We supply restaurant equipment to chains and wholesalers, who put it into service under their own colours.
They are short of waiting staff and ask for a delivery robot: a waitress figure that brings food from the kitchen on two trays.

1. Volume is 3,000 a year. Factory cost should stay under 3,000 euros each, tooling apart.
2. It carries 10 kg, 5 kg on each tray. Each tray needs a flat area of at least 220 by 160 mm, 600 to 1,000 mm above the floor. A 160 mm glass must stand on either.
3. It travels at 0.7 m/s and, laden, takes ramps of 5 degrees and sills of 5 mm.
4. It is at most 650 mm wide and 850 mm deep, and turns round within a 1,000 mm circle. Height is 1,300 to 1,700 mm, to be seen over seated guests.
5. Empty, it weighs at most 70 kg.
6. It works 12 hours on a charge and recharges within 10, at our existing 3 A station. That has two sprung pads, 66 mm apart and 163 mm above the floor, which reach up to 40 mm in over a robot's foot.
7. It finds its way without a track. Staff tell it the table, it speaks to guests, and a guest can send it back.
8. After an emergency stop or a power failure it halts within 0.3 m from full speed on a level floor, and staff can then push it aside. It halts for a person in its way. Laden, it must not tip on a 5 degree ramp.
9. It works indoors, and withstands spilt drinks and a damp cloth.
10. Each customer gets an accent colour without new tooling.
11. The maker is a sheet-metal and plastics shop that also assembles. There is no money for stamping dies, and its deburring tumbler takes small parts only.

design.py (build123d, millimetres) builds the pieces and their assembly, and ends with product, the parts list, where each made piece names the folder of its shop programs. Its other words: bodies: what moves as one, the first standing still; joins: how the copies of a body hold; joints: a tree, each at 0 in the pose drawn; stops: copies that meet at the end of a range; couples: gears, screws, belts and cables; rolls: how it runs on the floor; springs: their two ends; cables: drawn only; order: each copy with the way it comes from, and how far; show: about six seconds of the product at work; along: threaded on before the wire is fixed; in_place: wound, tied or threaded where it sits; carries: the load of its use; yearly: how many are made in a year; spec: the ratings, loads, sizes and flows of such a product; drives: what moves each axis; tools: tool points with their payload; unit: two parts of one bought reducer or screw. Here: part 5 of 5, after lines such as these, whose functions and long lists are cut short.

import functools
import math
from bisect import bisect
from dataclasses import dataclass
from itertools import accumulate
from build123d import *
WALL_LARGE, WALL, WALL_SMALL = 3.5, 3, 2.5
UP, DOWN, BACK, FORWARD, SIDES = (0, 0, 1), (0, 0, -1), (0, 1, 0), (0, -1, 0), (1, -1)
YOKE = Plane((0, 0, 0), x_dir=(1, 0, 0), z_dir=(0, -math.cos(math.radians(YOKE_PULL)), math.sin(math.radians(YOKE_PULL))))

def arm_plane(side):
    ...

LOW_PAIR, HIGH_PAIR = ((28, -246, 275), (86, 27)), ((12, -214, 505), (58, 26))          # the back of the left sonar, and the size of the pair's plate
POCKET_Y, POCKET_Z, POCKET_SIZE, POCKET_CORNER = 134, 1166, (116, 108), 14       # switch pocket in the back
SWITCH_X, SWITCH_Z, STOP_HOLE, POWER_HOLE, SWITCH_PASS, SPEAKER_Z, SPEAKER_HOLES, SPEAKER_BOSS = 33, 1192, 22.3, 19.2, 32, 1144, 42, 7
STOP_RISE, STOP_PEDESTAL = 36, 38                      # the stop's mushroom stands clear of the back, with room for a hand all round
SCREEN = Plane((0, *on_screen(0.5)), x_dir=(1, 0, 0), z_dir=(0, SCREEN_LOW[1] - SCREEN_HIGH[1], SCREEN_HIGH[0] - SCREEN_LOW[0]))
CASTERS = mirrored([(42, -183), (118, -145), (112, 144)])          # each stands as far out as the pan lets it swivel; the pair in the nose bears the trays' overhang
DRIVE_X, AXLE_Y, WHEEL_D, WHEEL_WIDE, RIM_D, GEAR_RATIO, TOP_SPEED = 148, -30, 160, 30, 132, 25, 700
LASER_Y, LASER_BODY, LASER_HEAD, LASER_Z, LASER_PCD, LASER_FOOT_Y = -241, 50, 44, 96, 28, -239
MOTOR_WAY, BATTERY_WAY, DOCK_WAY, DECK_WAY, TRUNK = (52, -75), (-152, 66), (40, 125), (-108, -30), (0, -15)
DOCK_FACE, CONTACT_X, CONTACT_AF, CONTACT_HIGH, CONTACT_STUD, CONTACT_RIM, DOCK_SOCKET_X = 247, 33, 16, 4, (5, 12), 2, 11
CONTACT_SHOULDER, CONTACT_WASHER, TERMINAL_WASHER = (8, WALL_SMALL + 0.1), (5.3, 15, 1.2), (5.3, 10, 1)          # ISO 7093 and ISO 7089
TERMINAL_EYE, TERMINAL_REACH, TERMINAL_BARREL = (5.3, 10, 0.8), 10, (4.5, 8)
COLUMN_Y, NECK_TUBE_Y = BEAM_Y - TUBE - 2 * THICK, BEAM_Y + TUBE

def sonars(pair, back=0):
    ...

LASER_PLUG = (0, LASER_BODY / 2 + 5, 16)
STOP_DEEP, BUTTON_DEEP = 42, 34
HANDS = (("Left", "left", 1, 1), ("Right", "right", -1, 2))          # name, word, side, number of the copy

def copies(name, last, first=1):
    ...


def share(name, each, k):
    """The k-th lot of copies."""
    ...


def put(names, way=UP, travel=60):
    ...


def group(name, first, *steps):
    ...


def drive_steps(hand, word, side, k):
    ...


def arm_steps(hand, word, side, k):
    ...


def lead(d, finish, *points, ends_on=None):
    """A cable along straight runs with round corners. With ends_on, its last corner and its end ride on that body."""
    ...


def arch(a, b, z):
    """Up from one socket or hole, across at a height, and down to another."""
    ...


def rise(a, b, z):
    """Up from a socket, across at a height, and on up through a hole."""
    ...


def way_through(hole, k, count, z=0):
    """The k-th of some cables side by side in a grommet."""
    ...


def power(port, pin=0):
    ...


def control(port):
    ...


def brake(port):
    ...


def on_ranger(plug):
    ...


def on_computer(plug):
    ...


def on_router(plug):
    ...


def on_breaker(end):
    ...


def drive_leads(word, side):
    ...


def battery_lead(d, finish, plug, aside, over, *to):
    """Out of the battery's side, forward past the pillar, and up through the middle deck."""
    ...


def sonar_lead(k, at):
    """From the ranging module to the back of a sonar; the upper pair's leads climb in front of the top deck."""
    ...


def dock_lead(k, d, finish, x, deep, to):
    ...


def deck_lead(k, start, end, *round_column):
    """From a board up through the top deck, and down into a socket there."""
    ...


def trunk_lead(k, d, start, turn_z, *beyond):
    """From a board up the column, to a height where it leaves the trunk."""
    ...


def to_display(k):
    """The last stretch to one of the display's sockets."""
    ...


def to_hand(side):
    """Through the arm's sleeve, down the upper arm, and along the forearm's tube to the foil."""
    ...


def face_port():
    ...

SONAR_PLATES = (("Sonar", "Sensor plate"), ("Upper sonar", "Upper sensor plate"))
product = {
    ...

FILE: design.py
    # Rails:
    #   25.6 V 24 Ah battery, 22 A peak: breaker, then the power board's fuse. Its gauge reports charge, current and heat by CAN.
    #     Charged at 3 A by the dock's contacts or the socket. Each has its own fuse and diode, so the idle one is dead, and the controller reads both and stays put while one is live.
    #   25.6 V switched rail, 1.4 A: the power button starts both converters, and the controller holds them on. At a long press or a flat battery it shuts the computer down, then lets go.
    #   25.6 V armed rail, 0.1 A: from there through the stop button's first break contact and a switch that the controller closes. It precharges the drivers through 10 ohm and feeds two coils,
    #     each with an output of its own: the drive relay closes once the drive rail has risen, and the brake relay lifts only when both drivers report that they hold their wheels.
    #   25.6 V drive rail, 11 A peak a side: through the drive relay to each servo driver, and from there to its motor. Each encoder takes 5 V from its driver.
    #     The stop's second contact feeds both drivers' enable inputs. After a stop the controller arms again only on a reset at the screen, and only if the drive rail fell.
    #     Stopped or without power, the brake board draws 1.6 A at most from each motor, 72 N in all: the laden robot halts in 0.25 m from top speed with all casters down,
    #     creeps at 0.2 m/s down a 5 degree ramp, and can still be pushed aside. There is no holding brake.
    #   12 V 3 A, power board: computer 1.3 A, display 0.5 A, router 0.3 A. The laser takes 5 V 0.5 A from the computer's USB.
    #     On the dock the controller shuts the computer down and then this rail, until the button or its clock wakes it: 2.9 A are left for the battery, and a shift's charge takes 7.5 hours.
    #   5 V 3 A, power board: control board, and from it the ranging module with its four sonars, touch sensors, infrared receiver, face board and speaker. It leads both drivers by CAN.
    # Each cable is a sheathed lead with all its cores; the keyed plugs at its ends are not drawn
    "cables": [
        battery_lead(7, "black rubber", "power", 3, 334, on_breaker(-1)), lead(7, "black rubber", *arch(on_breaker(1), power("battery"), 324)),
        battery_lead(4, "grey plastic", "data", -4, 322, (-80, -70), (0, -100), control("battery")),
        *(cable for _, word, side, _ in HANDS for cable in drive_leads(word, side)),
        lead(6, "grey plastic", power("control"), *((x, y, 326) for x, y in (power("control")[:2], (84, -112), control("power")[:2])), control("power")),
        lead(4, "black rubber", *arch(power("brake"), brake("coil"), 280)), lead(4, "grey plastic", *arch(control("ranger"), on_ranger("control"), 284)),
        *(dock_lead(k, 3, finish, side * (CONTACT_X - TERMINAL_REACH), CONTACT_SHOULDER[1] + CONTACT_WASHER[2] + TERMINAL_BARREL[1], power("dock", 2 * side))
          for k, finish, side in ((0, "red plastic", 1), (3, "black plastic", -1))),
        dock_lead(1, 4, "grey plastic", DOCK_SOCKET_X, 12, control("dock")), dock_lead(2, 4, "black rubber", -DOCK_SOCKET_X, 13, power("charger")),
        *(sonar_lead(k, at) for k, at in enumerate(sonars(LOW_PAIR) + sonars(HIGH_PAIR))),
        deck_lead(1, power("computer"), on_computer("supply")), deck_lead(2, control("computer"), on_computer("control")),
        deck_lead(0, power("router"), on_router("supply"), (-50, -56), (70, -56)),
        lead(4, "grey plastic", Vector(LASER_PLUG) + Vector(0, LASER_Y, LASER_Z), (0, -170, LASER_Z + LASER_PLUG[2]), (0, -110, 185),
             *rise((-MOTOR_WAY[0], MOTOR_WAY[1] - 5, 185), way_through(DECK_WAY, 3, 4), 356), *arch(way_through(DECK_WAY, 3, 4), on_computer("laser"), 466)[1:]),
        lead(5, "blue plastic", *arch(on_computer("router"), on_router("computer"), 475)),
        lead(5, "blue plastic", *rise(on_router("display"), TRUNK, 520), (*TRUNK, 1050), *to_display(1)),
        trunk_lead(0, 4, power("display"), 1050, *to_display(0)),
        trunk_lead(1, 4, control("face"), 1020, (0, 10, 1020), (0, NECK_TUBE_Y, 1020), (0, NECK_TUBE_Y, face_port().Z), face_port()),
        trunk_lead(2, 4, power("stop"), 1146, (-SWITCH_X, 60, 1146), (-SWITCH_X, 60, SWITCH_Z), (-SWITCH_X, POCKET_Y + WALL + STOP_RISE - STOP_DEEP, SWITCH_Z)),
        trunk_lead(3, 3, control("right hand"), 1140, *to_hand(-1)), trunk_lead(4, 3, control("left hand"), 1140, *to_hand(1)),
        trunk_lead(5, 4, power("button"), 1146, (SWITCH_X, 60, 1146), (SWITCH_X, 60, SWITCH_Z), (SWITCH_X, POCKET_Y + WALL - BUTTON_DEEP, SWITCH_Z)),
        trunk_lead(6, 3, control("speaker"), 1134, (21, 60, 1134), (21, 100, SPEAKER_Z), (21, POCKET_Y - SPEAKER_BOSS - 3, SPEAKER_Z)),
    ],
    "order": [
        {"put": ["Bottom plate-1"]},
        *(put([f"Caster {part}-{k}" for part in ("plate", "fork", "wheel")], DOWN) for k in range(1, len(CASTERS) + 1)), put(copies("Caster screw", 4 * len(CASTERS)), DOWN, 80),
        put(copies("Pivot bracket", 2)), put(copies("Bracket screw", 8)),
        *(step for hand in HANDS for step in drive_steps(*hand)),
        put(["Battery pad-1", "Battery strap-1"], UP, 130), put("Battery stop-1"), put("Battery cushion-1", BACK), put(copies("Battery screw", 4), UP, 130),
        put("Battery-1", BACK, 220), put("Battery stop-2", BACK), put(copies("Battery screw", 6, 5), UP, 130),
        group("laser", "Laser bracket-1", put("Laser scanner-1"), put(copies("Laser screw", 3), DOWN)), put("@laser"), put(copies("Laser bracket screw", 4), UP, 100),
        put(copies("Pillar", 4), UP, 130), put(copies("Pillar bolt", 4), DOWN, 90), put(copies("Pillar stud", 4)),
        put("Base ring-1", UP, 190), put("Rear ring-1", BACK, 160), put(copies("Ring screw", 8), UP, 100), put(copies("Liner post", 2), UP, 100), put("Slot liner-1", UP, 170), put(copies("Liner screw", 2), UP, 110),
        put(copies("Suspension spring", 2), UP, 110),
        group("middle deck", "Middle deck-1", put(copies("Standoff", 12), DOWN), put(copies("Thin grommet", 4)), put(copies("Guide bolt", 2), UP, 150),
              put(copies("Guide nut", 2), DOWN, 150), put(copies("Bump buffer", 2), DOWN, 150)),
        put("@middle deck", UP, 170), put(copies("Pillar", 8, 5)), put(copies("Droop washer", 2), DOWN, 120), put(copies("Droop nut", 2), DOWN, 120),
        put("Base pan-1", DOWN, 80), put(copies("Pan screw", 8), DOWN, 80),
        put([*copies("Servo driver", 2), "Power board-1", "Control board-1", "Brake board-1", "Ranging module-1", "Breaker rail-1"], UP, 160),
        put([*copies("Driver screw", 8), *copies("Board screw", 12), *copies("Ranging module screw", 4), *copies("Rail screw", 2)], UP, 160), put("Breaker-1", UP, 160),

        group("top deck", "Top deck-1", put(copies("Standoff", 16, 13), DOWN), put("Thick grommet-1")), put("@top deck"), put(copies("Pillar bolt", 8, 5)),
        put(["Computer-1", "Router-1"]), put([*copies("Computer screw", 4), *copies("Router screw", 4)], UP, 70),
        group("column", "Column foot-1", put(copies("Column tube", 2)), put(copies("Column gusset", 4), UP, 740), put("Skirt ring-1", UP, 460), put("Waist plate-1", UP, 330), put("Column head-1", BACK),
              put(copies("Beam dowel", 2), BACK), put(["Thick grommet-2", "Thin grommet-5", "Thick grommet-3"], UP, 30),
              put(["Torso nut-2", "Torso nut-4"], BACK), *(put(share("Stay nut", 2, k), (side, 0, 0)) for _, _, side, k in HANDS)),
        put("@column", UP, 80), put(copies("Column bolt", 4)), put(copies("Column nut", 4), DOWN, 30), {"put": copies("Cable tie", 2), "in_place": "tied"},
        *(put(name, (side, 0, 0), 160) for hand, _, side, k in HANDS for name in (f"{hand} side panel-1", f"Panel screw-{k}")),
        put("Skirt front-1", FORWARD, 270), put("Skirt foot screw-1", FORWARD), put(copies("Skirt front screw", 2), BACK, 320),
        *(put(names, FORWARD) for can, plate in SONAR_PLATES for names in (f"{plate}-1", copies(f"{can} sleeve", 2), copies(can, 2))),
        group("hip", "Hip collar-1", put("Hip gasket-1", DOWN, 80)),
        *({"put": [name], "path": [[0, 0, 60], [0, 30, 0], [0, 0, 300]]} for name in ("@hip", "Waist-1")), put(copies("Waist screw", 4), DOWN, 40),
        group("dock", "Dock block-1", put([*copies("Dock contact", 2), "Charging socket-1", "Infrared receiver-1"], BACK),
              *(put(copies(name, 2), FORWARD) for name in ("Socket nut", "Contact washer", "Ring terminal", "Terminal washer", "Contact nut"))),
        group("skirt rear", "Skirt rear-1", put("@dock", FORWARD), put(copies("Dock screw", 2), FORWARD)), put("@skirt rear", BACK, 310), put(copies("Skirt rear screw", 4), BACK),
        put("Rear cover-1", BACK), put(copies("Cover screw", 4), BACK), *(put(f"{hand} stripe-1", (side, 0, 0), 140) for hand, _, side, _ in HANDS),
        group("shoulders", "Shoulder beam-1", put("Beam plate-1", FORWARD), put("Neck tube-1", BACK), put("Neck cap-1"), put("Thick grommet-4"), put(["Torso nut-1", "Torso nut-3"], BACK),
              *(put(f"{name}-{k}", arm_plane(side).z_dir) for name in ("Shoulder flange", "Shoulder dowel") for _, _, side, k in HANDS)),
        put("@shoulders", BACK), put(copies("Beam screw", 4), BACK, 80), put(copies("Beam nut", 4), FORWARD),
        group("chest", "Chest plate-1", put(copies("Chest stay", 2), -SCREEN.z_dir), put(copies("Nape nut", 2), BACK), put("Display-1", SCREEN.z_dir),
              put(copies("Display screw", 4), -SCREEN.z_dir, 130)),
        group("yoke", "Lapel-1", put("Bib-1", YOKE.z_dir), put(copies("Chin screw", 2), -YOKE.z_dir), put("@chest", -YOKE.z_dir, 260), put(copies("Yoke screw", 4), -YOKE.z_dir)),
        put("@yoke", UP, 480), *(put(share("Stay screw", 2, k), (side, 0, 0), 120) for _, _, side, k in HANDS),
        put("Torso-1", BACK, 300), put([*copies("Torso screw", 4), *copies("Nape screw", 2)], BACK, 110),
        group("switches", "Switch panel-1", put(["Stop button-1", "Power button-1"], BACK, 90), put(["Stop button nut-1", "Power button nut-1"], FORWARD), put("Speaker-1", FORWARD),
              put(copies("Speaker screw", 4), FORWARD)),
        put("@switches", BACK, 100), put(copies("Switch panel screw", 4), BACK),
        *(step for hand in HANDS for step in arm_steps(*hand)),
        # The collar lies loose until the head is on; it is then centred on the neck and pressed onto its tape
        put("Neck collar-1", UP, 110), put("Neck-1", UP, 90), put(copies("Neck sleeve", 4)),
        group("face", "Head bracket-1", *(put(share("Head nut", 2, k), (-side, 0, 0), 20) for _, _, side, k in HANDS),
              put(copies("Face spacer", 4), FORWARD), put("Face board-1", FORWARD), put("Visor-1", FORWARD), put(copies("Face screw", 4), BACK)),
        put("@face"), put(copies("Neck screw", 4), UP, 140),
        *(step for hand, _, side, k in HANDS for out in [(side, 0, 0)] for step in
          (put(f"{hand} head shell-1", out, 110), put(share("Head screw", 2, k), out), put(f"{hand} ear trim-1", out), put(f"{hand} ear cover-1", out))),
        put(copies("Frame shim", 4), UP, 20), put("Upper frame-1", FORWARD, 260), put(copies("Frame washer", 4), DOWN), put(copies("Frame screw", 4), DOWN),
        group("lower tier", "Lower frame-1", put(copies("Tray post", 2)), put(copies("Post screw", 4), DOWN)), put("@lower tier", FORWARD, 260), put(copies("Post screw", 8, 5)),
        put(copies("Tray", 2), UP, 30),
    ],
    "show": [{"light": True, "seconds": 0.5}, {"move": {"roll": TOP_SPEED}, "seconds": 2.5}, {"light": True, "seconds": 1}, {"move": {"roll": 2 * TOP_SPEED}, "seconds": 2.5}],
    "spec": {"size": [None, None, 1500], "grams": 62000, "volts": 25.6, "watts": 45, "run_hours": 12},
}
